Hi, we need a hand-worked bilge pump for sailing and motor boats of 5 to 10 m. Yards fit one so that the crew can still empty the boat when the battery is flat, and owners use it for the dregs the electric pump leaves. Plan on 20,000 a year. It has to leave the factory at 20 euros or less, hardware included.

It gets bolted to a cabin floor or a bulkhead with 6 mm bolts and takes 38 mm bore hose with ordinary clamps on both sides. Hoses come from different directions on different boats, so the yard should be able to choose where they point. Without its handle it must fit a 240 mm square and stand no more than 150 mm off the surface. The handle comes off and goes in the locker the yards already build, which is 320 mm long inside. Keep the whole thing under 1.4 kg.

The water may be up to 3 m below the pump, and the outlet up to 3 m above it. At that lift I want 25 litres a minute at 65 full strokes a minute, with no more than 120 N on the hand, and it must prime itself dry. Bilge water carries salt, diesel, grit, leaves and wet paper. When something jams, a person with wet hands and no tools must be able to open the pump and get at whatever is stuck. Somebody will also pump with 200 N against a blocked outlet, and nothing may break. It sits in the sun on open boats and goes through winter lay-up at -20 °C.

The designer's answer:

**What the lift and the locker leave for the hand**

Three metres of water is 0.3 bar on each stroke. At 65 strokes a minute, 25 litres means 0.385 litre delivered per stroke. Rubber parts give under pressure, so I aim to sweep 0.5 litre.

The 320 mm locker caps the handle. I make it 317 mm long with its grip, and 44 mm of that sits in a socket. It stands on a step in that socket, 3 mm beyond the hinge, so the middle of the grip is 269 mm from the hinge. Every newton on the pump has to be bought with that lever.

**Rolling rubber, not a piston**

The 150 mm height limit must hold the stroke, the valves and the drive, so I settle on a stroke of 51 mm. Half a litre then needs about 9,800 mm², an effective diameter of 112 mm. A piston of that bore would drag 350 mm of sliding seal through grit. A diaphragm has nothing that slides in the water.

A double-acting pump would smooth the flow but needs a second chamber and a second pair of valves. The 20 euro aim rules it out.

**Lever below, lid above**

With the lever on top, the diaphragm would face up and the valves would lie underneath, out of reach once the pump is bolted down. So the drive goes below: a base holds the hinge and the dry side, the diaphragm lies across it, and the body above carries the ports and a lid.

The rocker turns on an 8 mm pin at the edge of the base and reaches through a slot to the middle of the cup. Its inner arm is 75 mm, so the ratio is 269/75 = 3.6. At 0.3 bar the thrust is 0.03 x 9,764 = 293 N, or 82 N on the hand in mid-stroke. Pushing the handle down delivers, so body weight helps.

The rocker swings 40°. Its sole lands on the base's floor with the handle up, and its heel lands on a sill with the handle down. Its tip follows an arc and wanders about 7 mm sideways, so a free 6 mm pivot pin carries the pivot arm and lets the plates stay level.

**A fold that never goes taut**

The diaphragm is 3 mm nitrile of 70 Shore A, which stands oil and diesel. Two 90 mm plates clamp its middle. About 46 mm of rubber spans the gap between plate and rim. The longest straight distance it must cover, at the bottom of the stroke, is about 40 mm.

The fold must keep hanging down under suction. A 2 mm sheet has only 30% of the bending stiffness (2³/3³), so I stay at 3 mm and pay for it in hand force.

The rim is also the gasket. Eight 9 mm collars on the base are 3 mm high and stop the body there, so the screws cannot crush the rubber. A 0.4 mm rib on each face takes the squeeze. The rib is round and the screws are evenly spaced, so the body can be fitted in eight positions.

**Two different valves**

The inlet is a nitrile flap on a flat seat, opening inward. The outlet would have to open outward, and a 36 mm flap cannot swing in a 31 mm bore. There I use a three-lipped rubber beak that stands inside the spigot, with a 27 mm passage. It spreads for leaves and paper.

Four M4 screws from outside hold the beak's flange. They run into a tapped stainless plate moulded in the rubber, so no loose nuts sit in the chamber. The flap hangs on an acetal frame that snaps in and comes out through the lid's opening.

**A lid for wet hands**

A screw thread needs several turns and collects grit. A bayonet needs 45°. Four outside lugs, 110 mm across, give the grip.

The O-ring is squeezed from the side, from 3 to 2.5 mm, so its sealing does not depend on how hard the lid is turned. It lives in a groove in the neck and stays there when the lid is pulled. Against a blocked outlet the lid sees up to 0.081 x 5,130 = 416 N. The four inner lugs carry that at about 5 MPa; the polypropylene yields near 25 MPa.

**Materials and moulds**

Aluminium housings would need coating against salt. They would also be heavy: the two bare bowls hold roughly 200 cm³ at a 3.5 mm wall, and even at 2.5 mm they would gain nearly 200 g in aluminium. That is all the slack in the mass limit, before flanges and legs.

At 20,000 a year injection moulds pay. The body and lid are a UV-stabilised impact-copolymer polypropylene. The base is polypropylene with 30% glass, because it carries the hinge. The rocker and pivot arm are glass-filled nylon.

- **Body:** a slide cores each port. The O-ring groove and two notches for the inlet frame are undercuts that no straight core can leave, so they are milled. The four valve-screw holes are drilled.
- **Base:** hollow legs, draft along the pull, slides for the hinge bore.
- **Plates:** one moulding serves above and below the rubber, so one mould makes both.
- **Rocker:** a stepped core makes the socket. Its 14 mm nose hollows the 15 mm behind the handle's end, which would otherwise be a thick lump. At 200 N the socket bends at the rocker's head with 200 x 259 = 51,800 Nmm, or 24 MPa on 2,200 mm³, where moist PA6-GF30 breaks near 100 MPa.
- **Rubber parts:** compression moulded. The beak is moulded shut, then slit.
- **Pins:** turned from 316 bar.
- **Handle:** 19 x 2 mm 316 tube, sawn and polished. At 200 N it bends at the socket's mouth with 200 x 223 = 44,600 Nmm, or 108 MPa on 412 mm³, about half the yield of 316.

Screws, lock nuts, E-clips, the centre washer, both O-rings and the 3 mm cord are bought. The metal ones are stainless.

**Order of assembly**

1. Press eight M5 nuts into the base, where crush ribs hold them.
2. Slide in the rocker, then fit the hinge pin and clips.
3. Pin the pivot arm to the rocker.
4. Stack plate, diaphragm, plate and washer, and drive the centre screw.
5. Screw the outlet valve into the body, set the body on and fit eight M5 x 25 screws.
6. Snap in the inlet frame with its flap. Fit the O-ring and lid.
7. Dress the handle with its ring, grip and lanyard, and push it in.

**Check against the brief**

- **Size:** met. About 220 x 178 mm with the rocker at its furthest, 216 mm over the ports, 134.5 mm high.
- **Mass:** met, 1.2 kg.
- **Locker:** met, 317 mm.
- **Bolts and hose:** met. Foot holes are 6.6 mm; spigots are 38 mm, 38.8 over the barbs, with 25 mm clear for a 12 mm clamp.
- **Hose direction:** met. Six of the eight positions are usable; the other two put a hose over the handle. As drawn, one rear foot bolt lies under the inlet spigot with 67 mm of height, so it needs a spanner.
- **Flow:** to be tested. The sweep is 0.50 litre; I estimate 0.43 delivered at full lift, or 28 litres a minute.
- **Self-priming:** to be tested.
- **Grit, leaves and paper:** to be tested through both valves.
- **Hand force:** to be tested. It is 82 N in mid-stroke, but at the end of delivery the rubber's stiffness adds to the head. With the grip 254 mm from the hinge I estimate 120 to 125 N there, a narrow miss. The locker rules out a longer handle. An arm 4% shorter would bring 125 N to 120 N, but it would cost about 0.02 litre of each stroke, nearly half the estimated flow margin, so I keep 75 mm. Instead the rocker's socket holds the handle 15 mm further out: the same handle then puts the grip 269 mm from the hinge, and 125 x 254/269 = 118 N, for 6% more hand travel. Release waits until the hand force at full lift is measured at 120 N or less.
- **Opening without tools:** met for the inlet: the lid lifts off and the valve comes out. Not shown for the outlet, whose lips stand about 66 mm sideways from the opening's edge. If fingers can't clear a jam there, the beak must be shorter or the opening wider. The lid's torque, about 2.3 Nm by estimate, is to be tested.
- **200 N against a blocked outlet:** to be tested. It raises 200 x 269/75 = 717 N, or 0.73 bar, in mid-stroke. With the handle fully up, the inner arm slopes 25.5° and reaches only 75 x cos 25.5° = 68 mm across. Test there for 200 x 269/68 = 791 N, or 0.81 bar, which puts 0.081 x 5,130 = 416 N on the lid.
- **Sun and -20 °C:** to be tested; the grade of the body and lid is chosen for it. The base's grade still needs a UV stabiliser specified.
- **Cost:** not costed. Single action, polypropylene housings, one plate mould and standard hardware serve it, but a full costing must show 20 euros or less before release.

Other weak spots remain. Above an estimated 0.45 bar of suction, as with a blocked strainer, the fold can turn upward and touch the valves until the next delivery stroke. Unless strokes against a blocked inlet leave it unharmed, the fold must be made stiffer. With the handle fully up, the fold clears the rocker's hub by only about 1.5 mm and may brush it; if a long run chafes the rubber, the hub must be cut back. Only O-ring friction keeps the lid from turning and the handle in its socket. Each needs a catch, not in the model yet, if it works loose in pumping and shaking trials. Only the diaphragm's soft bead locates the body on the base until its screws are in, so the assembly jig must centre it.

design.py (build123d, millimetres) builds the pieces and their assembly, and ends with product, the parts list, where each made piece names the folder of its shop programs. Its other words: bodies: what moves as one, the first standing still; joins: how the copies of a body hold; joints: a tree, each at 0 in the pose drawn; holds_by: the pair that keeps a setting, or hand, or load; stops: copies that meet at the end of a range; order: each copy with the way it comes from, and how far; show: about six seconds of the product at work; stands: false if it is held, hung or bolted down; mounted: what a wall, door or bench holds; comes_out: pulls right out; slings: cloth or cord fast to two bodies; in_place: wound, tied or threaded where it sits; limbs: a latch, tab or flap that bends as part of its piece; yearly: how many are made in a year; spec: the ratings, loads, sizes and flows of such a product; turn: leaves its place by turning. Part 1 of 2:

FILE: design.py
"""Manual diaphragm bilge pump for 38 mm hose, with a removable lever handle."""
from math import acos, atan2, cos, degrees, hypot, pi, radians, sin, tan

from build123d import *


# Mouldings and flange joint; heights are from the mounting face
WALL, RIB, DRAFT, CORE_DRAFT = 3.5, 3.2, 1, 0.6
FLANGE, FLANGE_CORNER = 82, 5  # half across flats
BOLT_R, BOLT_HOLE = 82, 5.6  # clearance for M5
BOWL_R, BOWL_DRAFT = 70, 3  # body and base, at the joint
FLANGE_LOW, BASE_TOP, BODY_LOW, FLANGE_TOP = 60, 66.5, 69.5, 78
BOSS_D, BOSS_H = 12, 9
NUT_POCKET, NUT_RIB_W, NUT_RIB_H = 8.1, 1, 0.2  # pocket with three crush ribs for an ISO 7040 M5 lock nut
LAND_IN, LAND_OUT, ROLL_R = 72.1, 74.4, 3  # round sealing land, and the edge that the diaphragm rolls over
STOP_D, FLANGE_BOSS_D = 9, 10.4  # collars that the flange screws tighten against

# Base
CUP_LOW, CUP_EDGE, CUP_FLOOR = 21, 6, 3
DISH_R, DISH_DEEP, DISH_SLOPE = 60, 5, 20  # the floor is dished, so that the plates have room to tilt
FOOT_R, FOOT_H, FOOT_HOLE = 13.5, 11.5, 6.6  # clearance for M6
LEG_WALL, LEG_DRAFT, LEG_ROOT, LEG_SLOPE, GUSSET = 2.5, 0.75, 35, 37, 11
REAR_FOOT, REAR_HEEL, REAR_FLARE, REAR_ANGLE = 94, 75, 10, 135
FRONT_FOOT, FRONT_HEEL, FRONT_Y = 92, 79, 34
HINGE_X, HINGE_Z, EAR_R = 74.5, 45, 9
FLANGE_WEB, WINDOW_EDGE = 2.6, 1.5
TROUGH_HALF, TROUGH_BACK, BLEED_X, BLEED_D = 20, -14, -55, 5  # channel for the rocker under the cup
SILL, SILL_T, SILL_RIB, SILL_RIB_L, TIE_T = 11, 4.5, 3, 30, 3.6  # the handle's lower stop

# Body: its own X runs from inlet to outlet
BODY_TURN, BODY_TOP, BODY_EDGE = -45, 124, 9
PORT_Z, PORT_END, HOSE_D, PORT_BORE = 98, 108, 38, 32  # spigots for 38 mm bore hose
BARB_PITCH, BARB_H = 9, 0.4
PAD_FACE, PAD_HALF = 72, 26.6
SEAT, SEAT_HALF, SEAT_FOOT = 68, 23.2, 1.5  # flat valve seats inside the pads
SEAT_WALL, SEAT_CORE = 2.1, (20, 1.6)  # coring behind them
VALVE_SCREW, VALVE_HEAD_D, VALVE_HEAD_H = 17, 7.5, 2.2  # half pitch and head of four DIN 965 M4 screws
VALVE_HOLE, VALVE_SINK = 4.3, 8
ARROW_TIP, ARROW_HEAD, RELIEF = 64, 9, 0.3
RAIL_IN, RAIL_T, RAIL_L, RAIL_BACK = 21.4, 2.6, 25, 3  # rails that the inlet frame clips behind
BACKING_RIBS, BACKING_PITCH, BACKING_T, BACKING_L, BACKING_H = 4, 9, 2, 12, 7  # ribs that bear behind its bar
NOTCH_IN, NOTCH_OUT, NOTCH_D, NOTCH_H, NOTCH_DEEP = 17.5, 20, 8, 3.5, 2.2  # blind notches in the seat for its toes
NECK_R, NECK_OUT, CATCH_H, CATCH_DEEP, CATCH_HALF = 38.2, 43.2, 3, 2.5, 12  # bayonet of the lid

# Lid
LID_R, LID_LOW, LID_TOP, LID_WALL, LUG_R = 47, 124.3, 134.5, 3, 55
LID_TURN, LID_OPEN, LID_RING, LID_RECESS = -10, 45, 37, 17
PLUG_R, ORING_D, ORING_CORD = 37.9, 75, 3  # O-ring 75 x 3, in a groove of the neck
GLAND_W, GLAND_H, GLAND_LIP, GLAND_LEAD = 2.5, 3.8, 1.5, 0.8  # the plug squeezes it 17% from the side; a lip keeps it in
BAYONET_R, LEAD_IN, LUG_LEAD = 37.3, 20, 1.5  # the plug's lugs pass inside the ring; lead-in of plug, lugs and neck

# Rocker: its own origin is the hinge, and its X runs along the handle
RAISED, SWING_DOWN, SWING_UP = 27.5, 21.5, 18.5
HINGE_D, PIVOT_D, PLAY = 8, 6, 0.2
SOCKET_DROP, SOCKET_D, SOCKET_FLOOR, SOCKET_MOUTH, RIM_D, RIM_W = 16, 30, 3, 47, 34.5, 6
SOCKET_ROOT, ROOT_BORE = -12, 14  # the handle stands on a step at the socket's floor; a narrower bore runs on behind it
HEAD_HALF, HEAD_FRONT, HEAD_LOW, HUB_R = 16, 10, -34, 7.7
HEEL_X, HEEL_LOW, HEEL_TOP, KNEE, NECK_BLEND, SOLE = -21, -37, -22, (-14, 0), 10, 6
SOCKET_LEAD, FLUTE_W = 1.5, 5
ARM, ARM_BEND, TIP_R, FORK_HALF, FORK_DEEP = 75, 20.5, 9, 8.3, 14

# Diaphragm and its clamp; heights are from the pivot pin
RUBBER, BEAD_W, BEAD_H = 3, 1.5, 6  # nitrile of 70 Shore A
SEAL_W, SEAL_H = 1.4, 0.4  # sealing ribs
FOLD_R, FOLD_EDGE, FOLD_DEEP, CENTRE_HOLE = 6.5, 4.5, 19, 12.4  # a deep, stiff fold rolls below the valves
PLATE_R, PLATE_H, PLATE_RIM, PLATE_WALL, PLATE_EDGE, PLATE_HUB = 45, 9.5, 3.5, 3, 2.5, 10
PLATE_RIBS, PLATE_RIB, PLATE_RING, RIDGE_R, RIDGE_H = 12, 2.4, 22, 9.5, 0.4
EYE_R, EYE_W, EYE_ROOT, COLLAR_D, COLLAR_T, COLLAR_TOP = 7.5, 8, 9, 25, 2.5, 16.5
POST_D, PILOT_D, PILOT_START = 13.4, 5.3, 4
CENTRE_SCREW, WASHER = (6.3, 25), (25, 6.4, 1.5)  # thread-forming screw; outside, hole and thickness of its washer

# Valves
VALVE_HALF, VALVE_FLANGE, VALVE_NIP, VALVE_RIB = 22.4, 4.2, 0.3, 1.1
VALVE_R, VALVE_L, VALVE_NECK, LIP = 15.1, 37, 6, 1.3
LIP_LAND, SLIT_R, SLIT = 2, 13.5, 0.02  # the lips lie on each other: their cut is drawn as a hairline
INSERT_HALF, INSERT_T, INSERT_BORE, INSERT_CORNER, INSERT_COLLAR = 21.6, 2, 31, 3, 1
CAP_R, CAP_DEEP, CAP_WALL = 3.6, 6.7, 1.2
FLAP_R, FLAP_T, FLAP_NIP, FLAP_HINGE, TAB_HALF, TAB_TOP = 18, 2, 0.5, 16, 17, 21.5
FRAME_HALF, FRAME_T, PEG_D, PEG_HOLE, PEG_X, PEG_Y = 21.2, 5.2, 3.2, 2.4, 13, 18.5
NIP_L, NIP_ROOT, NIP_CREST, BAR_LAND, BAR_LEAD = 4, 1.6, 0.5, 2, 12  # the bar's ridges, and the land and lead-in angle of its back
CLIP_T, CLIP_END, CLIP_BARB, CLIP_BARB_L, CLIP_TAB = 1.8, -15, 1.1, 4, 4  # the frame's sprung arms
TOE_L, TOE_H = 2.6, 1.8  # square toes at their ends
GATE_ROOM = 0.8  # between the bar's top edge and the body's ceiling, for the gate's vestige

# Handle
TUBE_D, TUBE_WALL, TUBE_L, TUBE_CHAMFER = 19, 2, 311, 0.8
RING_D, RING_CORD, RING_AT, GROOVE_D, GROOVE_W = 16.5, 1.5, 6, 16.8, 2  # O-ring 16.5 x 1.5 that keeps the handle in
GRIP_L, GRIP_END, GRIP_D, GRIP_WAIST, RIPPLES, RIPPLE = 103, 6, 27.5, 23.5, 10, 0.5
GRIP_BORE = TUBE_D - 0.8  # stretched over the tube
CORD_D, CORD_FLAT, CORD_PITCH, CORD_TURNS = 3, 2.4, 3.1, 16  # the cord flattens as it is wound

# DIN 6799 E-clips: groove diameter, outside diameter, thickness
HINGE_CLIP, PIVOT_CLIP = (7, 14, 0.9), (5, 11, 0.7)
PIN_END, PIN_CHAMFER = 2, 0.5
SHORT_SCREW, LONG_SCREW = 8, 18  # lengths of the M4 valve screws


def slope(angle):
    return tan(radians(angle))


def polar(radius, angle):
    return radius * cos(radians(angle)), radius * sin(radians(angle))


CEILING = BODY_TOP - WALL
NECK_TOP = LID_TOP - LID_WALL - PLAY
SEAT_X = SEAT - (PORT_Z - BODY_LOW) * slope(CORE_DRAFT)
TIP = polar(ARM, 180 - ARM_BEND)
PIVOT_X, PIVOT_Z = HINGE_X - polar(ARM, RAISED - ARM_BEND)[0], HINGE_Z - polar(ARM, RAISED - ARM_BEND)[1]
LOWERED, LIFTED = RAISED - SWING_DOWN, RAISED + SWING_UP
TROUGH_FLOOR = HINGE_Z - polar(ARM, LIFTED - ARM_BEND)[1] - TIP_R  # stops the fork's sole, handle up
TROUGH_END = HINGE_X + HEEL_X * cos(radians(LOWERED)) - HEEL_LOW * sin(radians(LOWERED))  # its sill stops the heel, handle down
RIM_Z = (BASE_TOP + BODY_LOW) / 2
CENTRE_Z = PIVOT_Z + COLLAR_TOP + PLATE_H + RUBBER / 2
POST_TOP = COLLAR_TOP + 2 * PLATE_H + RUBBER
HINGE_GRIP = round(FRONT_Y + FOOT_R + (HINGE_Z + HINGE_CLIP[1] / 2) * slope(LEG_DRAFT) + PLAY, 1)
CHEEK_Y = FRONT_Y - FOOT_R
HUB_HALF = CHEEK_Y - (HINGE_Z + HUB_R) * slope(LEG_DRAFT) - PLAY
PIVOT_GRIP = FORK_HALF + PLAY
FRAME_TOP = CEILING - PORT_Z - GATE_ROOM
CLIP_CATCH = RAIL_BACK + (CEILING - PORT_Z - CLIP_BARB_L) * 2 * slope(CORE_DRAFT)
NOTCH_FLOOR = PORT_Z + CLIP_END - PLAY
NOTCH_X = (NOTCH_FLOOR - BODY_LOW) * slope(CORE_DRAFT) - SEAT - NOTCH_DEEP + NOTCH_D / 2  # the middle of the notches' arcs
GLAND_R, GLAND_TOP = PLUG_R + GLAND_W, NECK_TOP - GLAND_LIP
SEAT_FACE = Plane(origin=(SEAT_X, 0, PORT_Z), x_dir=(0, 1, 0), z_dir=(1, 0, slope(CORE_DRAFT)))  # the outlet's; it leans with the draft
BUTTRESS_FACE = Plane(origin=(FLANGE, 0, BODY_LOW), z_dir=(-1, 0, slope(CORE_DRAFT)))
INSERT_PLACE = Pos(0, 0, -INSERT_COLLAR - INSERT_T)  # in the outlet valve
UP = (Align.CENTER, Align.CENTER, Align.MIN)
DOWN = (Align.CENTER, Align.CENTER, Align.MAX)


def level(z, down=False):
    """A sketch plane at height z, facing up or down."""
    return Plane(origin=(0, 0, z), x_dir=(1, 0, 0), z_dir=(0, 0, -1 if down else 1))


def octagon(half, corner=None):
    """The outline of the flanges, or one parallel to it."""
    with BuildSketch() as outline:
        RegularPolygon(half, 8, major_radius=False, rotation=22.5)
        fillet(outline.vertices(), corner or FLANGE_CORNER + half - FLANGE)
    return outline.sketch


def bolt_circle():
    return PolarLocations(BOLT_R, 8, 22.5, rotate=False)


def flange_pockets():
    """Pockets that core a flange out; they leave a round sealing land, and a web from the wall to each screw"""
    with BuildSketch() as pockets:
        add(octagon(FLANGE - RIB))
        Circle(LAND_OUT, mode=Mode.SUBTRACT)
        Circle(LAND_IN)
        Circle(BOWL_R, mode=Mode.SUBTRACT)
        with PolarLocations(BOLT_R, 8, 22.5):
            Circle(FLANGE_BOSS_D / 2, mode=Mode.SUBTRACT)
            Rectangle(3 * BOSS_D, RIB, mode=Mode.SUBTRACT)
    return pockets.sketch


def leg_envelope(foot, y, flare, inset=0, core=False):
    """The plan of a leg, drawn up to the flange. It narrows downward, its core upward."""
    r = FOOT_R - inset + (0 if core else FLANGE_LOW * slope(LEG_DRAFT))
    dx, dy = polar(r, 90 - flare)
    root = dy + (foot + dx - LEG_ROOT) * slope(flare)
    with BuildPart() as envelope:
        with BuildSketch(level(0) if core else level(FLANGE_LOW, down=True)):
            with BuildLine():
                Polyline((foot + dx, dy), (LEG_ROOT, root), (LEG_ROOT, -root), (foot + dx, -dy))
                ThreePointArc((foot + dx, -dy), (foot + r, 0), (foot + dx, dy))
            make_face()
        extrude(amount=FLANGE_LOW, taper=LEG_DRAFT)
    return Pos(0, y) * envelope.part


def leg_stance(ears, inset=0):
    """The legs from the side: upright under the flange, flat over the feet, round over the hinge."""
    with BuildPart() as stance:
        with BuildSketch():
            add(octagon(FLANGE + FLANGE_LOW * slope(DRAFT) - inset))
        extrude(amount=FLANGE_LOW, taper=DRAFT)
        Box(3 * FLANGE, 3 * FLANGE, FOOT_H - inset, align=UP)
        if ears:
            r = EAR_R - inset
            with BuildSketch(Plane.XZ) as ear:
                Polygon((0, 0), (HINGE_X + r + HINGE_Z * slope(DRAFT), 0), (HINGE_X + r, HINGE_Z + r), (0, HINGE_Z + r), align=None)
                fillet(ear.vertices().group_by(Axis.Y)[-1].sort_by(Axis.X)[-1], r)
            extrude(amount=FLANGE, both=True)
    return stance.part


def leg_core(foot, y, flare):
    return leg_envelope(foot, y, flare, LEG_WALL, core=True) & leg_stance(y != 0, 3)


def leg(foot, heel, y, flare):
    """A hollow leg along X with its foot, two gussets and a bolt boss."""
    toe = FLANGE + 2 + GUSSET
    with BuildPart() as part:
        with BuildSketch(Plane.XZ):
            Polygon((FLANGE, FOOT_H), (toe, FOOT_H), (FLANGE, FOOT_H + toe - FLANGE), align=None)
        extrude(amount=FLANGE, both=True)
        add(leg_envelope(foot, y, flare, LEG_WALL), mode=Mode.SUBTRACT)
        add(leg_stance(y != 0))
        add(leg_envelope(foot, y, flare), mode=Mode.INTERSECT)
        add(leg_core(foot, y, flare), mode=Mode.SUBTRACT)
        with BuildSketch(Plane.XZ):
            Polygon((0, 0), (heel, 0), (0, heel * slope(LEG_SLOPE)), align=None)
        extrude(amount=FLANGE, both=True, mode=Mode.SUBTRACT)
        with Locations((foot, y)):
            Cone(FOOT_HOLE / 2 + 2.9, FOOT_HOLE / 2 + 3.1, FOOT_H - 1, align=UP)
            Cone(FOOT_HOLE / 2 + FOOT_H * slope(CORE_DRAFT), FOOT_HOLE / 2, FOOT_H, align=UP, mode=Mode.SUBTRACT)
    return part.part


def sill():
    """The trough's end wall, with six gussets behind it and a drain slot"""
    with BuildPart() as part:
        with BuildSketch(level(0)):
            with Locations((TROUGH_END - SILL_RIB_L / 2, 0)):
                with GridLocations(0, 2 * SILL_RIB, 1, 6):
                    Rectangle(SILL_RIB_L, SILL_RIB)
            with Locations((TROUGH_END, 0)), GridLocations(0, TROUGH_HALF + SILL_RIB, 1, 2):
                Rectangle(2 * SILL_T, TROUGH_HALF)
        extrude(amount=SILL, taper=CORE_DRAFT)
        split(bisect_by=Plane(origin=(TROUGH_END - SILL_T / 2, 0, SILL), z_dir=(slope(12), 0, -1)))
    return part.part


def dish(z):
    """The hollow in the cup's floor, below height z"""
    return Pos(0, 0, z) * Cone(DISH_R - DISH_DEEP / slope(DISH_SLOPE), DISH_R, DISH_DEEP, align=DOWN, mode=Mode.PRIVATE)


def base_room():
    """The dry side of the diaphragm: the cup and the rocker's trough."""
    with BuildPart() as room:
        with BuildSketch(level(BASE_TOP, down=True)):
            Circle(BOWL_R - WALL)
        extrude(amount=BASE_TOP - CUP_LOW - CUP_FLOOR, taper=BOWL_DRAFT)
        fillet(room.edges().sort_by(Axis.Z)[0], CUP_EDGE - WALL)
        add(dish(CUP_LOW + CUP_FLOOR))
        with BuildSketch(level(CUP_LOW + CUP_EDGE, down=True)):
            with Locations((TROUGH_BACK, 0)):
                Rectangle(TROUGH_END + 1 - TROUGH_BACK, 2 * TROUGH_HALF, align=(Align.MIN, Align.CENTER))
        extrude(amount=CUP_LOW + CUP_EDGE - TROUGH_FLOOR, taper=DRAFT)
        add(sill(), mode=Mode.SUBTRACT)
    return room.part


def nut_pocket():
    """Three crush ribs grip the nut, so that it stays when its screw is out"""
    deep = FLANGE_LOW - HINGE_Z
    with BuildPart() as pocket:
        with BuildSketch(level(HINGE_Z)):
            RegularPolygon(NUT_POCKET / 2 + deep * slope(CORE_DRAFT), 6, major_radius=False, rotation=30)
        extrude(amount=deep, taper=CORE_DRAFT)
        with BuildPart(mode=Mode.PRIVATE) as rib:
            with BuildSketch(Plane.XZ), Locations((NUT_POCKET / 2, FLANGE_LOW)):
                Polygon((0.3, 0), (-NUT_RIB_H, 0), (0.05 - NUT_RIB_H, -5), (0.3, 1 - BOSS_H), align=None)
            extrude(amount=NUT_RIB_W / 2, both=True)
        with PolarLocations(0, 3):
            add(rib.part, mode=Mode.SUBTRACT)
    return pocket.part


def on_cup(edge):
    """Whether an edge lies on the inside of the cup's wall."""
    return all(abs(hypot(p.X, p.Y) - BOWL_R + WALL + (BASE_TOP - p.Z) * slope(BOWL_DRAFT)) < 0.01 for p in (edge @ 0, edge @ 0.5, edge @ 1))


def make_base():
    with BuildPart() as base:
        # Cup and trough, open toward the hinge; the opening vents the dry side, and the trough lies on the mounting face
        with BuildSketch(level(BASE_TOP, down=True)):
            Circle(BOWL_R)
        extrude(amount=BASE_TOP - CUP_LOW, taper=BOWL_DRAFT)
        fillet(base.edges().sort_by(Axis.Z)[0], CUP_EDGE)
        add(dish(CUP_LOW))
        with BuildSketch(level(CUP_LOW, down=True)):
            with Locations((TROUGH_BACK - WALL, 0)):
                Rectangle(FLANGE, 2 * (TROUGH_HALF + RIB), align=(Align.MIN, Align.CENTER))
        extrude(amount=CUP_LOW, taper=DRAFT)
        with BuildSketch(Plane.XZ):
            Polygon((TROUGH_END - SILL / 2 * slope(DRAFT), 0), (FLANGE, 0), (FLANGE, FLANGE_LOW),
                    (TROUGH_END + (FLANGE_LOW - SILL / 2) * slope(DRAFT), FLANGE_LOW), align=None)
        extrude(amount=CHEEK_Y + 1, both=True, mode=Mode.SUBTRACT)
        for side in (1, -1):
            add(Rot(0, 0, side * REAR_ANGLE) * leg(REAR_FOOT, REAR_HEEL, 0, REAR_FLARE))
            add(leg(FRONT_FOOT, FRONT_HEEL, side * FRONT_Y, 0))
        # The cheeks' inner walls run down to the trough, and tie its sill to the hinge
        with BuildSketch(level(FLANGE_LOW, down=True)):
            with Locations((TROUGH_END - SILL, 0)), GridLocations(0, 2 * CHEEK_Y + TIE_T, 1, 2):
                Rectangle(FLANGE - 1.5 - TROUGH_END + SILL, TIE_T, align=(Align.MIN, Align.CENTER))
        extrude(amount=FLANGE_LOW, taper=CORE_DRAFT)
        # Flange with nut bosses; its collars pass through the rubber and set the squeeze of the seal
        with BuildSketch(level(FLANGE_LOW)):
            add(octagon(FLANGE))
        extrude(amount=BASE_TOP - FLANGE_LOW, taper=DRAFT)
        with BuildSketch(level(BASE_TOP, down=True)):
            add(flange_pockets())
        extrude(amount=BASE_TOP - FLANGE_LOW - FLANGE_WEB, taper=DRAFT, mode=Mode.SUBTRACT)
        with BuildSketch(level(BASE_TOP)), bolt_circle():
            Circle(STOP_D / 2)
        extrude(amount=RUBBER, taper=DRAFT)
        with BuildPart(mode=Mode.PRIVATE) as boss:
            with BuildSketch(level(FLANGE_LOW, down=True)):
                Circle(BOSS_D / 2)
            extrude(amount=BOSS_H, taper=DRAFT)
            fillet(boss.edges().sort_by(Axis.Z)[0], 0.8)
        with bolt_circle():
            add(boss.part)
        with bolt_circle():
            add(nut_pocket(), mode=Mode.SUBTRACT)
        with BuildSketch(level(BODY_LOW, down=True)):
            with bolt_circle():
                Circle(BOLT_HOLE / 2)
        extrude(amount=BODY_LOW - FLANGE_LOW, taper=CORE_DRAFT, mode=Mode.SUBTRACT)
        add(base_room(), mode=Mode.SUBTRACT)
        with Locations((BLEED_X, 0, CUP_LOW)):
            Cylinder(BLEED_D / 2, 2 * DISH_DEEP, mode=Mode.SUBTRACT)  # bleed hole, lowest on a bulkhead
        # The edges that the diaphragm rolls over are rounded: the cup's mouth, and its window toward the hinge
        fillet(base.edges().filter_by(on_cup).group_by(Axis.Z)[-1], ROLL_R)
        window = base.edges().filter_by(on_cup).filter_by_position(Axis.Z, CUP_LOW + 2 * CUP_EDGE, FLANGE_LOW + 0.1)
        fillet(window.filter_by(lambda edge: abs((edge @ 0).Y) > 1), WINDOW_EDGE)
        with Locations((HINGE_X, 0, HINGE_Z)):
            Cylinder((HINGE_D + PLAY) / 2, 2 * FLANGE, rotation=(90, 0, 90), mode=Mode.SUBTRACT)
    return base.part


def sector(inner, outer, start, arc):
    """A part of a ring, as a sketch."""
    with BuildSketch() as ring:
        Polygon((0, 0), polar(2 * outer, start), polar(2 * outer, start + arc), align=None)
        Circle(outer, mode=Mode.INTERSECT)
        Circle(inner, mode=Mode.SUBTRACT)
    return ring.sketch


def bayonet_lug(inner, outer, y0=-CATCH_HALF, y1=CATCH_HALF):
    """The plan of a lug on +X, between two radii"""
    with BuildSketch() as lug:
        Polygon((0, y0), (outer + 1, y0), (outer + 1, y1), (0, y1), align=None)
        Circle(outer, mode=Mode.INTERSECT)
        Circle(inner, mode=Mode.SUBTRACT)
    return lug.sketch

def body_room(grow=0):
    """The pump chamber, with a flat seat at each port; its mouth is rounded for the diaphragm"""
    wall, seat = BOWL_R - WALL + grow, SEAT + grow
    with BuildPart() as room:
        # The seats, and their rounded feet
        with BuildSketch(Plane.XZ):
            with BuildLine():
                foot, knee = (seat + SEAT_FOOT, BODY_LOW), (seat - 0.3, BODY_LOW + SEAT_FOOT + 0.3)
                Polyline(knee, (0, knee[1]), (0, BODY_LOW), foot)
                RadiusArc(foot, knee, ROLL_R)
            make_face()
        revolve(axis=Axis.Z)
        with BuildSketch(level(BODY_LOW)):
            Rectangle(2 * FLANGE, 2 * (SEAT_HALF + grow))
        extrude(amount=CEILING - BODY_LOW, taper=CORE_DRAFT, mode=Mode.INTERSECT)
        with BuildSketch(level(BODY_LOW)):
            Rectangle(2 * seat, 2 * (SEAT_HALF + grow))
        extrude(amount=CEILING - BODY_LOW, taper=CORE_DRAFT)
        # The round chamber
        with BuildSketch(Plane.XZ) as section:
            top = (wall - (CEILING - BODY_LOW) * slope(BOWL_DRAFT), CEILING)
            Polygon((0, BODY_LOW - 1), (wall + WALL, BODY_LOW - 1), (wall + WALL, BODY_LOW), (wall, BODY_LOW), top, (0, CEILING), align=None)
            fillet(section.vertices().sort_by_distance(top)[0], BODY_EDGE - WALL)
            fillet(section.vertices().sort_by_distance((wall, BODY_LOW))[0], ROLL_R)
        revolve(axis=Axis.Z)
    return room.part


def port_core(length=PORT_END):
    """The bore of the +X port."""
    with BuildPart() as core:
        with BuildSketch(Plane(origin=(length, 0, PORT_Z), z_dir=(-1, 0, 0))):
            Circle(PORT_BORE / 2 + (length - PORT_END) * slope(CORE_DRAFT))
        extrude(amount=length - SEAT + 1, taper=CORE_DRAFT)
    return core.part

def valve_screw_places():
    """The heads of two short screws in the outlet's pad and two long ones in its buttress, square to the seat."""
    pad = PAD_FACE - SEAT - (PORT_Z + VALVE_SCREW - BODY_LOW) * (slope(DRAFT) - slope(CORE_DRAFT))
    return [SEAT_FACE.location * Pos(x, y, z) for y, z in ((VALVE_SCREW, pad), (-VALVE_SCREW, FLANGE - SEAT)) for x in (VALVE_SCREW, -VALVE_SCREW)]


def buttress_outline(grow=0):
    return (-PAD_HALF - grow, BODY_LOW), (PAD_HALF + grow, BODY_LOW), (HOSE_D / 2 - 1 + grow, PORT_Z + WALL), (1 - HOSE_D / 2 - grow, PORT_Z + WALL)


def port():
    """The +X spigot with its two barbs, on a buttress that stands on the flange."""
    r = HOSE_D / 2
    with BuildPart() as part:
        with BuildSketch(Plane.YZ.offset(SEAT - WALL)):
            Polygon(*buttress_outline(), align=None)
        extrude(amount=FLANGE)
        split(bisect_by=BUTTRESS_FACE)
        with BuildSketch(level(PORT_Z)):
            first, second = PORT_END - 2 * BARB_PITCH, PORT_END - BARB_PITCH
            Polygon((SEAT, 0), (PORT_END, 0), (PORT_END, r - 1), (PORT_END - 0.6, r - BARB_H), (second, r + BARB_H), (second, r - BARB_H),
                    (first, r + BARB_H), (first, r), (PAD_FACE + 1, r), (PAD_FACE - 1.5, r + 1.5), (SEAT, r + 1.5), align=None)
        revolve(axis=Axis((0, 0, PORT_Z), (1, 0, 0)))
    return part.part


def buttress_pocket():
    """Cores the +X buttress out from below, and leaves webs that carry the long screws' heads"""
    with BuildPart() as pocket:
        with BuildSketch(level(BODY_LOW)):
            with Locations(((SEAT + FLANGE) / 2, 0)):
                Rectangle(FLANGE - SEAT - 2 * RIB, 2 * PAD_HALF)
            Circle(LAND_OUT, mode=Mode.SUBTRACT)
            with Locations((SEAT + SEAT_WALL + SEAT_CORE[1] / 2, 0)):
                SlotOverall(*SEAT_CORE, rotation=90)
        extrude(amount=PORT_Z - BODY_LOW - HOSE_D / 4, taper=DRAFT)
        with BuildSketch(Plane.YZ):
            Polygon(*buttress_outline(-2.8), align=None)
        extrude(amount=FLANGE, mode=Mode.INTERSECT)
        with Locations((SEAT, 0, PORT_Z)):
            Cylinder(HOSE_D / 2, FLANGE, rotation=(0, 90, 0), mode=Mode.SUBTRACT)
        with BuildSketch(level(BODY_LOW)):
            with GridLocations(0, 2 * VALVE_SCREW - VALVE_HEAD_D, 1, 2):
                Rectangle(3 * FLANGE, 2)
        extrude(amount=PORT_Z - BODY_LOW, taper=-CORE_DRAFT, mode=Mode.SUBTRACT)
    return pocket.part


def make_body(machined=True):
    with BuildPart() as body:
        # Bowl, blended into the flange
        with BuildSketch(level(BODY_LOW)):
            Circle(BOWL_R)
        extrude(amount=BODY_TOP - BODY_LOW, taper=BOWL_DRAFT)
        fillet(body.edges().sort_by(Axis.Z)[-1], BODY_EDGE)
        with BuildSketch(level(BODY_LOW)):
            add(octagon(FLANGE))
        extrude(amount=FLANGE_TOP - BODY_LOW, taper=DRAFT)
        foot, rim = body.faces().filter_by_position(Axis.Z, FLANGE_TOP - 0.1, FLANGE_TOP + 0.1)[0].wires().sort_by(SortBy.LENGTH)
        fillet(foot.edges(), 2.5)
        fillet(rim.edges(), 1)
        # Port pads and spigots
        with BuildPart() as pads:
            with BuildSketch(level(BODY_LOW)):
                Rectangle(2 * PAD_FACE, 2 * PAD_HALF)
            extrude(amount=BODY_TOP - BODY_LOW, taper=DRAFT)
            fillet(pads.edges().filter_by_position(Axis.Z, BODY_LOW + 1, BODY_TOP + 1), 3)
        with PolarLocations(0, 2):
            add(port())
        add(body_room(), mode=Mode.SUBTRACT)
        with PolarLocations(0, 2):
            add([port_core(), buttress_pocket()], mode=Mode.SUBTRACT)
        # The valve's screws stand too near the spigot for core pins, so their holes are drilled
        if machined:
            with Locations(*valve_screw_places()):
                CounterSinkHole(VALVE_HOLE / 2, VALVE_SINK / 2, FLANGE - SEAT + 1, 90)
        # Flange holes and coring
        with BuildSketch(level(BODY_LOW)):
            add(flange_pockets())
            with BuildSketch(mode=Mode.SUBTRACT):
                Circle(LAND_OUT - 1)
                Rectangle(2 * FLANGE, 2 * (SEAT_HALF + RIB), mode=Mode.INTERSECT)
        extrude(amount=FLANGE_TOP - BODY_LOW - RIB, taper=DRAFT, mode=Mode.SUBTRACT)
        with BuildSketch(level(BODY_LOW)):
            with bolt_circle():
                Circle(BOLT_HOLE / 2)
        extrude(amount=FLANGE_TOP - BODY_LOW, taper=CORE_DRAFT, mode=Mode.SUBTRACT)
        # Neck: a bore with a lead-in, a milled groove that keeps the O-ring when the lid is pulled, and four bayonet catches below it
        with BuildSketch(level(BODY_TOP)):
            Circle(NECK_OUT)
        extrude(amount=NECK_TOP - BODY_TOP, taper=DRAFT)
        with BuildSketch(Plane.XZ):
            bore = NECK_R + 0.1
            Polygon((0, CEILING), (NECK_R, CEILING), (bore, NECK_TOP - GLAND_LEAD), (bore + GLAND_LEAD * slope(LEAD_IN), NECK_TOP), (0, NECK_TOP), align=None)
        revolve(axis=Axis.Z, mode=Mode.SUBTRACT)
        if machined:
            with Locations((0, 0, GLAND_TOP)):
                Cylinder(GLAND_R, GLAND_H, align=DOWN, mode=Mode.SUBTRACT)
        with BuildSketch(level(CEILING)):
            with PolarLocations(0, 4, LID_TURN - BODY_TURN):
                add(bayonet_lug(NECK_R - CATCH_DEEP, NECK_R + 1))
        extrude(amount=CATCH_H)
        # Rails for the inlet frame's barbs
        back = RAIL_BACK - SEAT + (CEILING - BODY_LOW) * slope(CORE_DRAFT)
        with BuildPart(mode=Mode.PRIVATE) as rail:
            with BuildSketch(level(CEILING, down=True)), Locations((back, -RAIL_IN)):
                Rectangle(RAIL_T, WALL, align=(Align.MIN, Align.MAX))
            extrude(amount=RAIL_L, taper=CORE_DRAFT)
            mirror(about=Plane.XZ)
        add(rail.part)
        # Ribs bear behind the frame's bar, in line with its nip
        backing = FRAME_T - SEAT_X + (2 * (FLAP_HINGE + BAR_LAND) + PORT_Z - CEILING) * slope(CORE_DRAFT)
        with BuildPart():
            with BuildSketch(level(CEILING, down=True)), Locations((backing, 0)), GridLocations(0, BACKING_PITCH, 1, BACKING_RIBS):
                Rectangle(BACKING_L, BACKING_T, align=(Align.MIN, Align.CENTER))
            extrude(amount=BACKING_H, taper=CORE_DRAFT)
            split(bisect_by=Plane(origin=(backing + BACKING_L, 0, CEILING - 1), z_dir=(-slope(30), 0, 1)))
        # The frame's toes stand on the square floors of two milled notches, with room to be pinched inward
        if machined:
            with BuildSketch(level(NOTCH_FLOOR)), Locations((NOTCH_X, 0)), GridLocations(0, NOTCH_IN + NOTCH_OUT, 1, 2):
                SlotCenterToCenter(NOTCH_OUT - NOTCH_IN, NOTCH_D, rotation=90)
            extrude(amount=NOTCH_H, mode=Mode.SUBTRACT)
        # Shallow panel on the shoulder, and an arrow that points the way of the flow
        with BuildSketch(level(BODY_TOP)):
            add(sector(LID_R + 1, LUG_R + 1.5, -180 - BODY_TURN, 90))
            with Locations((ARROW_TIP - ARROW_HEAD, 0)):
                Polygon((0, -ARROW_HEAD), (ARROW_HEAD, 0), (0, ARROW_HEAD), align=None)
                Rectangle(ARROW_HEAD, 0.6 * ARROW_HEAD)
        extrude(amount=-RELIEF, mode=Mode.SUBTRACT)
    return body.part


def make_lid():
    under, waist, low = LID_TOP - LID_WALL, PLUG_R - CATCH_DEEP, CEILING - WALL
    with BuildPart() as lid:
        # Cap with four lugs, steep on the side that opens it
        with BuildSketch(level(LID_LOW)) as plan:
            Circle(LID_R)
            with PolarLocations(0, 4):
                Polygon((LID_R - 3, -3), (LUG_R, -3), (LUG_R, 2.5), (LID_R - 3, 11), align=None)
            fillet(plan.vertices(), 2)
        extrude(amount=LID_TOP - LID_LOW, taper=DRAFT)
        fillet(lid.edges().group_by(Axis.Z)[-1], 1.7)
        with BuildSketch(level(LID_LOW)):
            Circle(LID_R - 2.6)
        extrude(amount=under - LID_LOW, taper=DRAFT, mode=Mode.SUBTRACT)
        with BuildSketch(level(LID_LOW)):
            with PolarLocations(0, 4):
                Polygon((LID_R, -0.5), (LUG_R - 2.6, -0.5), (LUG_R - 2.6, 1.2), (LID_R - 0.2, 5), align=None)
        extrude(amount=under - LID_LOW, taper=DRAFT, mode=Mode.SUBTRACT)
        # Recessed centre and ring line
        with BuildSketch(level(LID_TOP)):
            Circle(LID_RING + 0.5)
            Circle(LID_RING - 0.5, mode=Mode.SUBTRACT)
            Circle(LID_RECESS)
        extrude(amount=-0.4, mode=Mode.SUBTRACT)
        # Plug: a cone leads it into the O-ring; its four bayonet lugs, with a lead-in and an end stop, bear only the water's pressure
        nose, cone_top = LID_LOW - 0.5, LID_LOW + (PLUG_R - BAYONET_R) / slope(LEAD_IN)
        with BuildSketch(Plane.XZ):
            Polygon((waist - 2.1, low), (waist - 0.1, low), (waist, nose), (BAYONET_R - (LID_LOW - nose) * slope(LEAD_IN), nose), (PLUG_R, cone_top),
                    (PLUG_R + (under - cone_top) * slope(CORE_DRAFT), under), (waist - 2.25, under), align=None)
        revolve(axis=Axis.Z)
        with BuildPart(mode=Mode.PRIVATE) as catch:
            with BuildSketch(level(low)):
                add(bayonet_lug(waist - 1, BAYONET_R))
            extrude(amount=WALL)
            split(bisect_by=Plane(origin=(0, -3, CEILING), z_dir=(0, slope(7), -1)))
            with BuildSketch(level(low)):
                add(bayonet_lug(waist - 1, BAYONET_R, CATCH_HALF, CATCH_HALF + 2.5))
            extrude(amount=LID_LOW + PLAY - low)
            with Locations((0, 0, low)):
                tip = BAYONET_R - LUG_LEAD * slope(LEAD_IN)
                Cone(tip, tip + (under - low) * slope(LEAD_IN), under - low, align=UP, mode=Mode.INTERSECT)
        with PolarLocations(0, 4):
            add(catch.part)
    return lid.part


def tangent(point, centre, radius, side):
    """Where a line from the point touches the circle."""
    dx, dy = point[0] - centre[0], point[1] - centre[1]
    x, y = polar(radius, degrees(atan2(dy, dx) + side * acos(radius / hypot(dx, dy))))
    return centre[0] + x, centre[1] + y


def fork_core(length=30):
    """The slot of the rocker's fork"""
    with BuildPart() as core:
        with BuildSketch(Plane(origin=(TIP[0] + FORK_DEEP, 0, TIP[1]), x_dir=(0, 1, 0), z_dir=(-1, 0, 0))):
            Rectangle(EYE_W + PLAY, 6 * TIP_R)
        extrude(amount=length, taper=-CORE_DRAFT)
    return core.part


def socket_core(end=SOCKET_MOUTH):
    """Four parallel lands guide the tube, the flutes between them have draft, and the mouth has a lead-in"""
    bore = (TUBE_D + PLAY) / 2
    with BuildPart() as core:
        with BuildSketch():
            Rectangle(2 * TUBE_D, FLUTE_W, rotation=45)
            Rectangle(2 * TUBE_D, FLUTE_W, rotation=-45)
        extrude(amount=end - SOCKET_FLOOR, taper=-CORE_DRAFT)
        Cone(bore + 0.05, bore + 0.05 + (end - SOCKET_FLOOR) * slope(CORE_DRAFT), end - SOCKET_FLOOR, align=UP, mode=Mode.INTERSECT)
        with BuildSketch(Plane.XZ):
            mouth, root = SOCKET_MOUTH - SOCKET_FLOOR, SOCKET_ROOT - SOCKET_FLOOR
            Polygon((0, root), (ROOT_BORE / 2 + root * slope(CORE_DRAFT), root), (ROOT_BORE / 2, 0), (bore, 0), (bore, mouth - SOCKET_LEAD), (bore + SOCKET_LEAD + 1, mouth + 1), (bore + SOCKET_LEAD + 1, end - SOCKET_FLOOR + 2),
                    (0, end - SOCKET_FLOOR + 2), align=None)
        revolve(axis=Axis.Z)
    return Pos(SOCKET_FLOOR, 0, -SOCKET_DROP) * Rot(0, 90, 0) * core.part


def make_rocker(drilled=True):
    # Heel and sole lie flat on their stops
    instep, shoulder = (HEEL_X + (HEEL_TOP - HEEL_LOW) * slope(LOWERED + DRAFT), HEEL_TOP), (HEAD_FRONT, -8)
    toe = Vector(TIP) + Vector(polar(TIP_R, -90 - LIFTED))
    sole = toe + Vector(polar(SOLE, -LIFTED))
    with BuildSketch() as outline:
        with BuildLine():
            back, front = tangent(KNEE, (0, 0), HUB_R, -1), tangent(shoulder, (0, 0), HUB_R, 1)
            top = tangent(KNEE, TIP, TIP_R, 1)
            Polyline(toe, sole, instep, (HEEL_X, HEEL_LOW), (HEEL_X / 2, HEEL_LOW), (HEAD_FRONT, HEAD_LOW), shoulder, front)
            RadiusArc(front, back, -HUB_R)
            Polyline(back, KNEE, top)
            RadiusArc(top, toe, -TIP_R)
        make_face()
        fillet([outline.vertices().sort_by_distance(corner)[0] for corner in (KNEE, instep)], NECK_BLEND)
    # The arm's lower flange runs on to the socket, and a rib at the socket's root props the knee
    with BuildSketch() as pockets:
        offset(outline.sketch, -RIB, kind=Kind.INTERSECTION)
        Circle(HUB_R, mode=Mode.SUBTRACT)
        with Locations(instep):
            lean = degrees(atan2(instep[1] - sole.Y, instep[0] - sole.X))
            Rectangle(2 * ARM, RIB + 0.1, rotation=lean, align=(Align.CENTER, Align.MIN), mode=Mode.SUBTRACT)
        with Locations((SOCKET_ROOT, 0)):
            Rectangle(RIB + 0.4, 2 * (2 - HEEL_TOP), align=(Align.MAX, Align.CENTER), mode=Mode.SUBTRACT)
        with Locations(TIP):
            Rectangle(2 * (FORK_DEEP + RIB), ARM, mode=Mode.SUBTRACT)
    with BuildPart() as rocker:
        # An I-section arm, thinned at the fork, and the hub
        with BuildSketch(Plane.XZ):
            add(outline.sketch)
        extrude(amount=HEAD_HALF, taper=DRAFT)
        with BuildSketch(Plane.XZ.offset(HEAD_HALF)):
            Circle(HUB_R - 0.5)
        extrude(amount=HUB_HALF - HEAD_HALF, taper=DRAFT)
        mirror(about=Plane.XZ)
        with BuildPart(mode=Mode.SUBTRACT):
            with BuildSketch(Plane.XZ.offset(-HEAD_HALF)):
                add(pockets.sketch)
            extrude(amount=HEAD_HALF - RIB / 2, taper=DRAFT)
            with BuildSketch(Plane.XZ.offset(-HEAD_HALF)):
                with Locations(TIP):
                    Rectangle(2 * FORK_DEEP, ARM)
            extrude(amount=HEAD_HALF - FORK_HALF, taper=DRAFT)
            mirror(about=Plane.XZ)
        # Socket with a rolled rim
        with BuildSketch(level(-SOCKET_DROP)) as socket:
            inner, neck = TUBE_D / 2 + RIB, HEAD_FRONT - 0.5
            Polygon((SOCKET_ROOT - WALL, 0), (SOCKET_MOUTH, 0), (SOCKET_MOUTH - 0.3, RIM_D / 2), (SOCKET_MOUTH - RIM_W + 0.3, RIM_D / 2),
                    (SOCKET_MOUTH - RIM_W, SOCKET_D / 2), (neck, SOCKET_D / 2), (neck - 0.5, inner), (SOCKET_ROOT - WALL + 0.3, inner), align=None)
            fillet(socket.vertices().group_by(Axis.Y)[-1], 2.2)
        revolve(axis=Axis((0, 0, -SOCKET_DROP), (1, 0, 0)))
        add([socket_core(), fork_core()], mode=Mode.SUBTRACT)
        # The bores are cored; the hinge's is then drilled straight, so that its pin bears at the ends of the hub
        with BuildPart(mode=Mode.SUBTRACT):
            with BuildSketch(Plane.XZ):
                Circle(HINGE_D / 2 - PLAY)
                with Locations(TIP):
                    Circle((PIVOT_D + PLAY) / 2)
            extrude(amount=HUB_HALF, taper=-CORE_DRAFT)
            mirror(about=Plane.XZ)
        if drilled:
            Cylinder((HINGE_D + PLAY) / 2, 2 * HUB_HALF, rotation=(90, 0, 0), mode=Mode.SUBTRACT)
    return rocker.part


def post_core():
    """The blind pilot hole of the centre screw"""
    floor, mouth = POST_TOP + WASHER[2] - CENTRE_SCREW[1] - 1, CENTRE_SCREW[0] / 2 + 0.1
    with BuildPart() as core:
        with BuildSketch(Plane.XZ):
            Polygon((0, floor), (PILOT_D / 2 - 0.2, floor), (PILOT_D / 2, POST_TOP - PILOT_START - 0.5), (mouth, POST_TOP - PILOT_START),
                    (mouth + 0.05, POST_TOP), (0, POST_TOP), align=None)
        revolve(axis=Axis.Z)
    return core.part


def make_pivot_arm():
    """An eye, a collar and a post, whose length sets the squeeze of the plates; its origin is the pivot pin"""
    under = COLLAR_TOP - COLLAR_T
    with BuildPart() as arm:
        with BuildSketch(Plane.XZ):
            with BuildLine():
                Polyline((EYE_R, 0), (EYE_ROOT, under + 1), (-EYE_ROOT, under + 1), (-EYE_R, 0))
                ThreePointArc((-EYE_R, 0), (0, -EYE_R), (EYE_R, 0))
            make_face()
            Circle(PIVOT_D / 2 + 0.05, mode=Mode.SUBTRACT)
        extrude(amount=EYE_W / 2, taper=CORE_DRAFT)
        with BuildSketch(Plane.XZ.offset(EYE_W / 2)), Locations((0, under - 2.2)):
            RectangleRounded(2 * (EYE_R - RIB), under - 2.2 - PIVOT_D / 2 - RIB, 1.5, align=(Align.CENTER, Align.MAX))
        extrude(amount=(WALL - EYE_W) / 2, taper=DRAFT, mode=Mode.SUBTRACT)
        mirror(about=Plane.XZ)
        with BuildSketch(Plane.XZ):
            top = POST_D / 2 - (POST_TOP - COLLAR_TOP) * slope(CORE_DRAFT)
            Polygon((0, under - 2), (EYE_W / 2 + 0.5, under - 2), (EYE_R + 0.5, under - 0.3), (COLLAR_D / 2, under), (COLLAR_D / 2, COLLAR_TOP),
                    (POST_D / 2, COLLAR_TOP), (top, POST_TOP), (0, POST_TOP), align=None)
        revolve(axis=Axis.Z)
        add(post_core(), mode=Mode.SUBTRACT)
    return arm.part


def make_diaphragm_plate():
    """Ribbed diaphragm plate; its smooth face, z = 0, lies on the rubber"""
    with BuildPart() as plate:
        with BuildSketch(Plane.XZ) as section:
            bore = (POST_D + PLAY) / 2
            Polygon((bore, 0), (PLATE_R, 0), (PLATE_R, PLATE_RIM), (PLATE_RING, PLATE_H - 0.7), (COLLAR_D / 2 + 1, PLATE_H), (bore + 0.1, PLATE_H), align=None)
            fillet(section.vertices().group_by(Axis.Y)[0].sort_by(Axis.X)[-1], PLATE_EDGE)
            # A ring ridge squeezes the rubber, and presses its hole onto the post
            Polygon((RIDGE_R - 1.1, 0), (RIDGE_R - 0.7, -RIDGE_H), (RIDGE_R + 0.7, -RIDGE_H), (RIDGE_R + 1.1, 0), align=None)
        revolve(axis=Axis.Z)
        with BuildSketch(level(PLATE_H, down=True)):
            Circle(PLATE_R - PLATE_RIB)
            Circle(PLATE_RING + PLATE_RIB / 2, mode=Mode.SUBTRACT)
            Circle(PLATE_RING - PLATE_RIB / 2)
            Circle(PLATE_HUB, mode=Mode.SUBTRACT)
            with PolarLocations(PLATE_R / 2, PLATE_RIBS):
                Rectangle(PLATE_R, PLATE_RIB, mode=Mode.SUBTRACT)
        extrude(amount=PLATE_H - PLATE_WALL, taper=CORE_DRAFT, mode=Mode.SUBTRACT)
    return plate.part


def fold_line(lift=0):
    """Radius and height of the diaphragm's middle surface, or of one that lies lift above it"""
    inner, knee = PLATE_R + FOLD_EDGE, RIM_Z - FOLD_DEEP + FOLD_R
    outer = inner + 2 * FOLD_R
    with BuildLine() as line:
        Line((CENTRE_HOLE / 2, CENTRE_Z + lift), (PLATE_R, CENTRE_Z + lift))
        CenterArc((PLATE_R, CENTRE_Z - FOLD_EDGE), FOLD_EDGE + lift, 0, 90)
        Line((inner + lift, CENTRE_Z - FOLD_EDGE), (inner + lift, knee))
        CenterArc((inner + FOLD_R, knee), FOLD_R - lift, 180, 180)
        Line((outer - lift, knee), (outer - lift, RIM_Z - FOLD_EDGE))
        CenterArc((outer + FOLD_EDGE, RIM_Z - FOLD_EDGE), FOLD_EDGE + lift, 90, 90)
        Line((outer + FOLD_EDGE, RIM_Z + lift), (BOWL_R, RIM_Z + lift))
    return line.line

def make_diaphragm():
    with BuildPart() as diaphragm:
        with BuildSketch(Plane.XZ):
            with BuildLine():
                add([fold_line(RUBBER / 2), fold_line(-RUBBER / 2)])
                for r, z in ((CENTRE_HOLE / 2, CENTRE_Z), (BOWL_R, RIM_Z)):
                    Line((r, z - RUBBER / 2), (r, z + RUBBER / 2))
            make_face()
        revolve(axis=Axis.Z)
        # Rim, with a bead that wraps the edges of both flanges
        with BuildSketch(level(RIM_Z)):
            add(octagon(FLANGE))
            Circle(BOWL_R, mode=Mode.SUBTRACT)
            with bolt_circle():
                Circle(STOP_D / 2, mode=Mode.SUBTRACT)
        extrude(amount=RUBBER / 2, both=True)
        with BuildSketch(level(RIM_Z)):
            add(octagon(FLANGE + BEAD_W) - octagon(FLANGE))
        extrude(amount=BEAD_H / 2, both=True)
        # A round rib on each face seals on the lands, however the body is turned
        with BuildSketch(level(RIM_Z)):
            Circle((LAND_IN + LAND_OUT + SEAL_W) / 2)
            Circle((LAND_IN + LAND_OUT - SEAL_W) / 2, mode=Mode.SUBTRACT)
        extrude(amount=RUBBER / 2 + SEAL_H, both=True)
    return diaphragm.part


def valve_screw_grid():
    return GridLocations(2 * VALVE_SCREW, 2 * VALVE_SCREW, 2, 2)


def make_valve_insert():
    """Plate inside the outlet valve's flange; its four tapped collars land on the seat and limit the squeeze"""
    with BuildPart() as insert:
        with BuildSketch():
            RectangleRounded(2 * INSERT_HALF, 2 * INSERT_HALF, INSERT_CORNER)
            Circle(INSERT_BORE / 2, mode=Mode.SUBTRACT)
        extrude(amount=INSERT_T)
        with valve_screw_grid():
            Cylinder(2 + INSERT_T / 2, INSERT_T + INSERT_COLLAR, align=UP)
            Cylinder(2, INSERT_T + INSERT_COLLAR, align=UP, mode=Mode.SUBTRACT)  # M4
    return insert.part

def valve_beak(inset=0):
    """A tube that three V-shaped folds close to a star; with an inset, its passage, which ends short of the lips' land."""
    closed = VALVE_L - LIP_LAND
    at_tip, run = (LIP - inset) / sin(radians(60)), VALVE_R - LIP / sin(radians(60))
    with BuildPart() as beak:
        with Locations((0, 0, -VALVE_FLANGE)):
            Cylinder(VALVE_R - inset * 1.2, (closed - 1 if inset else VALVE_L) + VALVE_FLANGE, align=UP)
        with BuildPart(mode=Mode.PRIVATE) as fold:
            with BuildSketch(level(closed)) as vee:
                with Locations((0, -at_tip)):
                    Polygon((0, 0), polar(2 * VALVE_R, 210), polar(2 * VALVE_R, 330), align=None)
            crease = Vector(0, -run, VALVE_NECK - closed)
            extrude(amount=1.1 * crease.length, dir=crease.normalized())
            extrude(vee.sketch, LIP_LAND, dir=(0, 0, 1))
        with PolarLocations(0, 3):
            add(fold.part, mode=Mode.SUBTRACT)
    return beak.part


def slit_outline():
    """The three-bladed cut that parts the lips."""
    hub = SLIT / 2 / sin(radians(60))
    blade = [Vector(polar(hub, 30)), Vector(SLIT / 2, SLIT_R), Vector(-SLIT / 2, SLIT_R)]
    return [tuple(corner.rotate(Axis.Z, turn))[:2] for turn in (0, 120, 240) for corner in blade]


def make_outlet_valve(slit=True):
    """Three-lipped joker valve, moulded shut and then slit; z = 0 lies on the body's seat."""
    with BuildPart() as valve:
        with BuildSketch(level(-VALVE_FLANGE)):
            RectangleRounded(2 * VALVE_HALF, 2 * VALVE_HALF, 4)
        extrude(amount=VALVE_FLANGE)
        fillet(valve.edges().group_by(Axis.Z)[0], 1)
        # Ribs seal round the port and round each screw
        with BuildSketch():
            Circle(PORT_BORE / 2 + 2 * VALVE_RIB)
            Circle(PORT_BORE / 2 + VALVE_RIB, mode=Mode.SUBTRACT)
            with valve_screw_grid():
                Circle(VALVE_HEAD_D / 2 + VALVE_RIB)
                Circle(VALVE_HEAD_D / 2, mode=Mode.SUBTRACT)
        extrude(amount=VALVE_NIP)
        # The screws end in blind caps, so that no water reaches their threads
        with Locations((0, 0, -CAP_DEEP)), valve_screw_grid():
            Cylinder(CAP_R, CAP_DEEP - 1, align=UP)
            with Locations((0, 0, CAP_WALL)):
                Cylinder(2, CAP_DEEP, align=UP, mode=Mode.SUBTRACT)
        fillet(valve.edges().group_by(Axis.Z)[0], CAP_WALL)
        add(valve_beak())
        add(valve_beak(LIP), mode=Mode.SUBTRACT)
        add(INSERT_PLACE * make_valve_insert(), mode=Mode.SUBTRACT)
        if slit:
            with BuildSketch(level(VALVE_L)):
                Polygon(*slit_outline(), align=None)
            extrude(amount=-2 * LIP_LAND, mode=Mode.SUBTRACT)
    return valve.part


def make_inlet_flap():
    """It hangs by its tab and lies on the seat with z = 0; a thick middle keeps it flat"""
    with BuildPart() as flap:
        with BuildSketch():
            Circle(FLAP_R)
            with Locations((0, TAB_TOP)):
                RectangleRounded(2 * TAB_HALF, TAB_TOP, 2, align=(Align.CENTER, Align.MAX))
            with Locations((PEG_X, PEG_Y), (-PEG_X, PEG_Y)):
                Circle(PEG_HOLE / 2, mode=Mode.SUBTRACT)
        extrude(amount=FLAP_T)
        with Locations((0, -1, FLAP_T)):
            Cone(FLAP_HINGE - 0.5, 8, 5, align=UP)
    return flap.part


def make_inlet_frame():
    """A bar that wedges under the body's ribs and nips the flap's tab, and two sprung arms that clip behind the rails; pinch their tabs to take it out"""
    face, inner = FLAP_T + PLAY, FRAME_HALF - CLIP_T
    with BuildPart() as frame:
        with BuildSketch(level(face)):
            with Locations((0, FRAME_TOP)):
                Rectangle(2 * FRAME_HALF, FRAME_TOP - CLIP_END, align=(Align.CENTER, Align.MAX))
            with Locations((0, FLAP_HINGE)):
                RectangleRounded(2 * inner, 2 * FRAME_HALF, 1, align=(Align.CENTER, Align.MAX), mode=Mode.SUBTRACT)
        extrude(amount=FRAME_T - face, taper=CORE_DRAFT)
        # The bar's back has a lead-in and a land; a short ridge bites the tab straight in front of each rib
        split(bisect_by=Plane(origin=(0, FLAP_HINGE + BAR_LAND, FRAME_T), z_dir=(0, -slope(BAR_LEAD), -1)))
        ribs = [Plane.YZ.offset(place.position.X) for place in GridLocations(BACKING_PITCH, 0, BACKING_RIBS, 1)]
        with BuildSketch(*ribs), Locations((FLAP_HINGE + NIP_ROOT / 2, 0)):
            Polygon((-NIP_ROOT / 2, face), (-NIP_CREST / 2, FLAP_T - FLAP_NIP), (NIP_CREST / 2, FLAP_T - FLAP_NIP), (NIP_ROOT / 2, face), align=None)
        extrude(amount=NIP_L / 2, both=True)
        # Each arm ends in a toe, which the barb in its middle keeps in the seat's notch
        with BuildSketch(Plane.YZ.offset(inner + 0.05)):
            Polygon((CLIP_END + 0.1, -TOE_H), (CLIP_END + TOE_L, -TOE_H), (CLIP_END + TOE_L + PLAY, 2 * PLAY), (0, 2 * PLAY), (FLAP_HINGE, face),
                    (FLAP_HINGE, face + 1), (CLIP_END + 0.1, face + 1), align=None)
            Polygon((CLIP_END + 2, FRAME_T - 1), (-CLIP_BARB_L, FRAME_T - 1), (-2 * CLIP_BARB_L, FRAME_T + CLIP_TAB),
                    (CLIP_END + 4, FRAME_T + CLIP_TAB), align=None)
        extrude(amount=CLIP_T - 0.1, dir=(1, 0, 0))
        with BuildSketch(Plane.XZ):
            Polygon((inner + 1, 0.8), (FRAME_HALF, 0.8), (FRAME_HALF + CLIP_BARB, CLIP_CATCH - 0.6), (FRAME_HALF + CLIP_BARB, CLIP_CATCH),
                    (inner + 1, CLIP_CATCH), align=None)
        extrude(amount=CLIP_BARB_L, dir=(0, 1, 0))
        with Locations((PEG_X, PEG_Y, face)):
            Cylinder(PEG_D / 2, face - PLAY, align=DOWN)
        mirror(about=Plane.YZ)
    return frame.part


def make_handle():
    with BuildPart() as handle:
        with BuildSketch():
            Circle(TUBE_D / 2)
            Circle(TUBE_D / 2 - TUBE_WALL, mode=Mode.SUBTRACT)
        extrude(amount=TUBE_L)
        # The end that goes into the socket has a chamfer, and a groove for the friction ring
        chamfer(handle.edges().group_by(Axis.Z)[0].sort_by(SortBy.RADIUS)[-1], TUBE_CHAMFER)
        with BuildSketch(level(RING_AT)):
            Circle(TUBE_D)
            Circle(GROOVE_D / 2, mode=Mode.SUBTRACT)
        extrude(amount=GROOVE_W / 2, both=True, mode=Mode.SUBTRACT)
    return handle.part


def make_grip():
    """A rippled barrel, stretched over the tube; its mouth is at z = 0."""
    first, last, steps = 8, GRIP_L - 8, 2 * RIPPLES - 1
    wave = [(GRIP_WAIST / 2 + (GRIP_D - GRIP_WAIST) / 2 * sin(radians(12 + 156 * k / steps)) - RIPPLE * (k % 2 == 0),
             first + (last - first) * k / steps) for k in range(steps + 1)]
    lip = (GRIP_WAIST / 2 - 0.5, 0)
    with BuildPart() as grip:
        with BuildSketch(Plane.XZ):
            with BuildLine():
                Polyline((0, GRIP_L), (0, GRIP_L - GRIP_END), (GRIP_BORE / 2, GRIP_L - GRIP_END), (GRIP_BORE / 2, 0), lip)
                Spline(lip, *wave, tangents=((0, 1), (0, 1)))
                Bezier(wave[-1], (wave[-1][0], GRIP_L), (0, GRIP_L))
            make_face()
        revolve(axis=Axis.Z)
    return grip.part


def grooved_pin(d, grip, clip):
    """A pin along Z with a DIN 6799 groove at grip on each side of its middle."""
    end = grip + clip[2] + PIN_END
    with BuildPart() as pin:
        Cylinder(d / 2, 2 * end)
        chamfer(pin.edges().filter_by(GeomType.CIRCLE), PIN_CHAMFER)
        with BuildSketch(level(grip)):
            Circle(d)
            Circle(clip[0] / 2, mode=Mode.SUBTRACT)
        groove = extrude(amount=clip[2] + 0.05, mode=Mode.SUBTRACT)
        mirror(groove, about=Plane.XY, mode=Mode.SUBTRACT)
    return pin.part


def make_hinge_pin():
    return grooved_pin(HINGE_D, HINGE_GRIP, HINGE_CLIP)


def make_pivot_pin():
    return grooved_pin(PIVOT_D, PIVOT_GRIP, PIVOT_CLIP)


def make_e_clip(groove, outside, thick):
    with BuildPart() as clip:
        with BuildSketch():
            Circle(outside / 2)
            Circle(groove / 2, mode=Mode.SUBTRACT)
            Polygon((0, -0.42 * groove), (outside, -0.42 * groove), (outside, 0.42 * groove), (0, 0.42 * groove), align=None, mode=Mode.SUBTRACT)
            for start in (85, 200):
                add(sector(groove / 4, 0.35 * outside, start, 75), mode=Mode.SUBTRACT)
        extrude(amount=thick)
    return clip.part


def cross_recess(top, span, deep):
    with BuildPart() as recess:
        with Locations((0, 0, top)):
            Box(span, span / 5, deep, align=DOWN)
            Box(span / 5, span, deep, align=DOWN)
            Cone(span / 6, span / 2, deep, align=DOWN, mode=Mode.INTERSECT)
    return recess.part
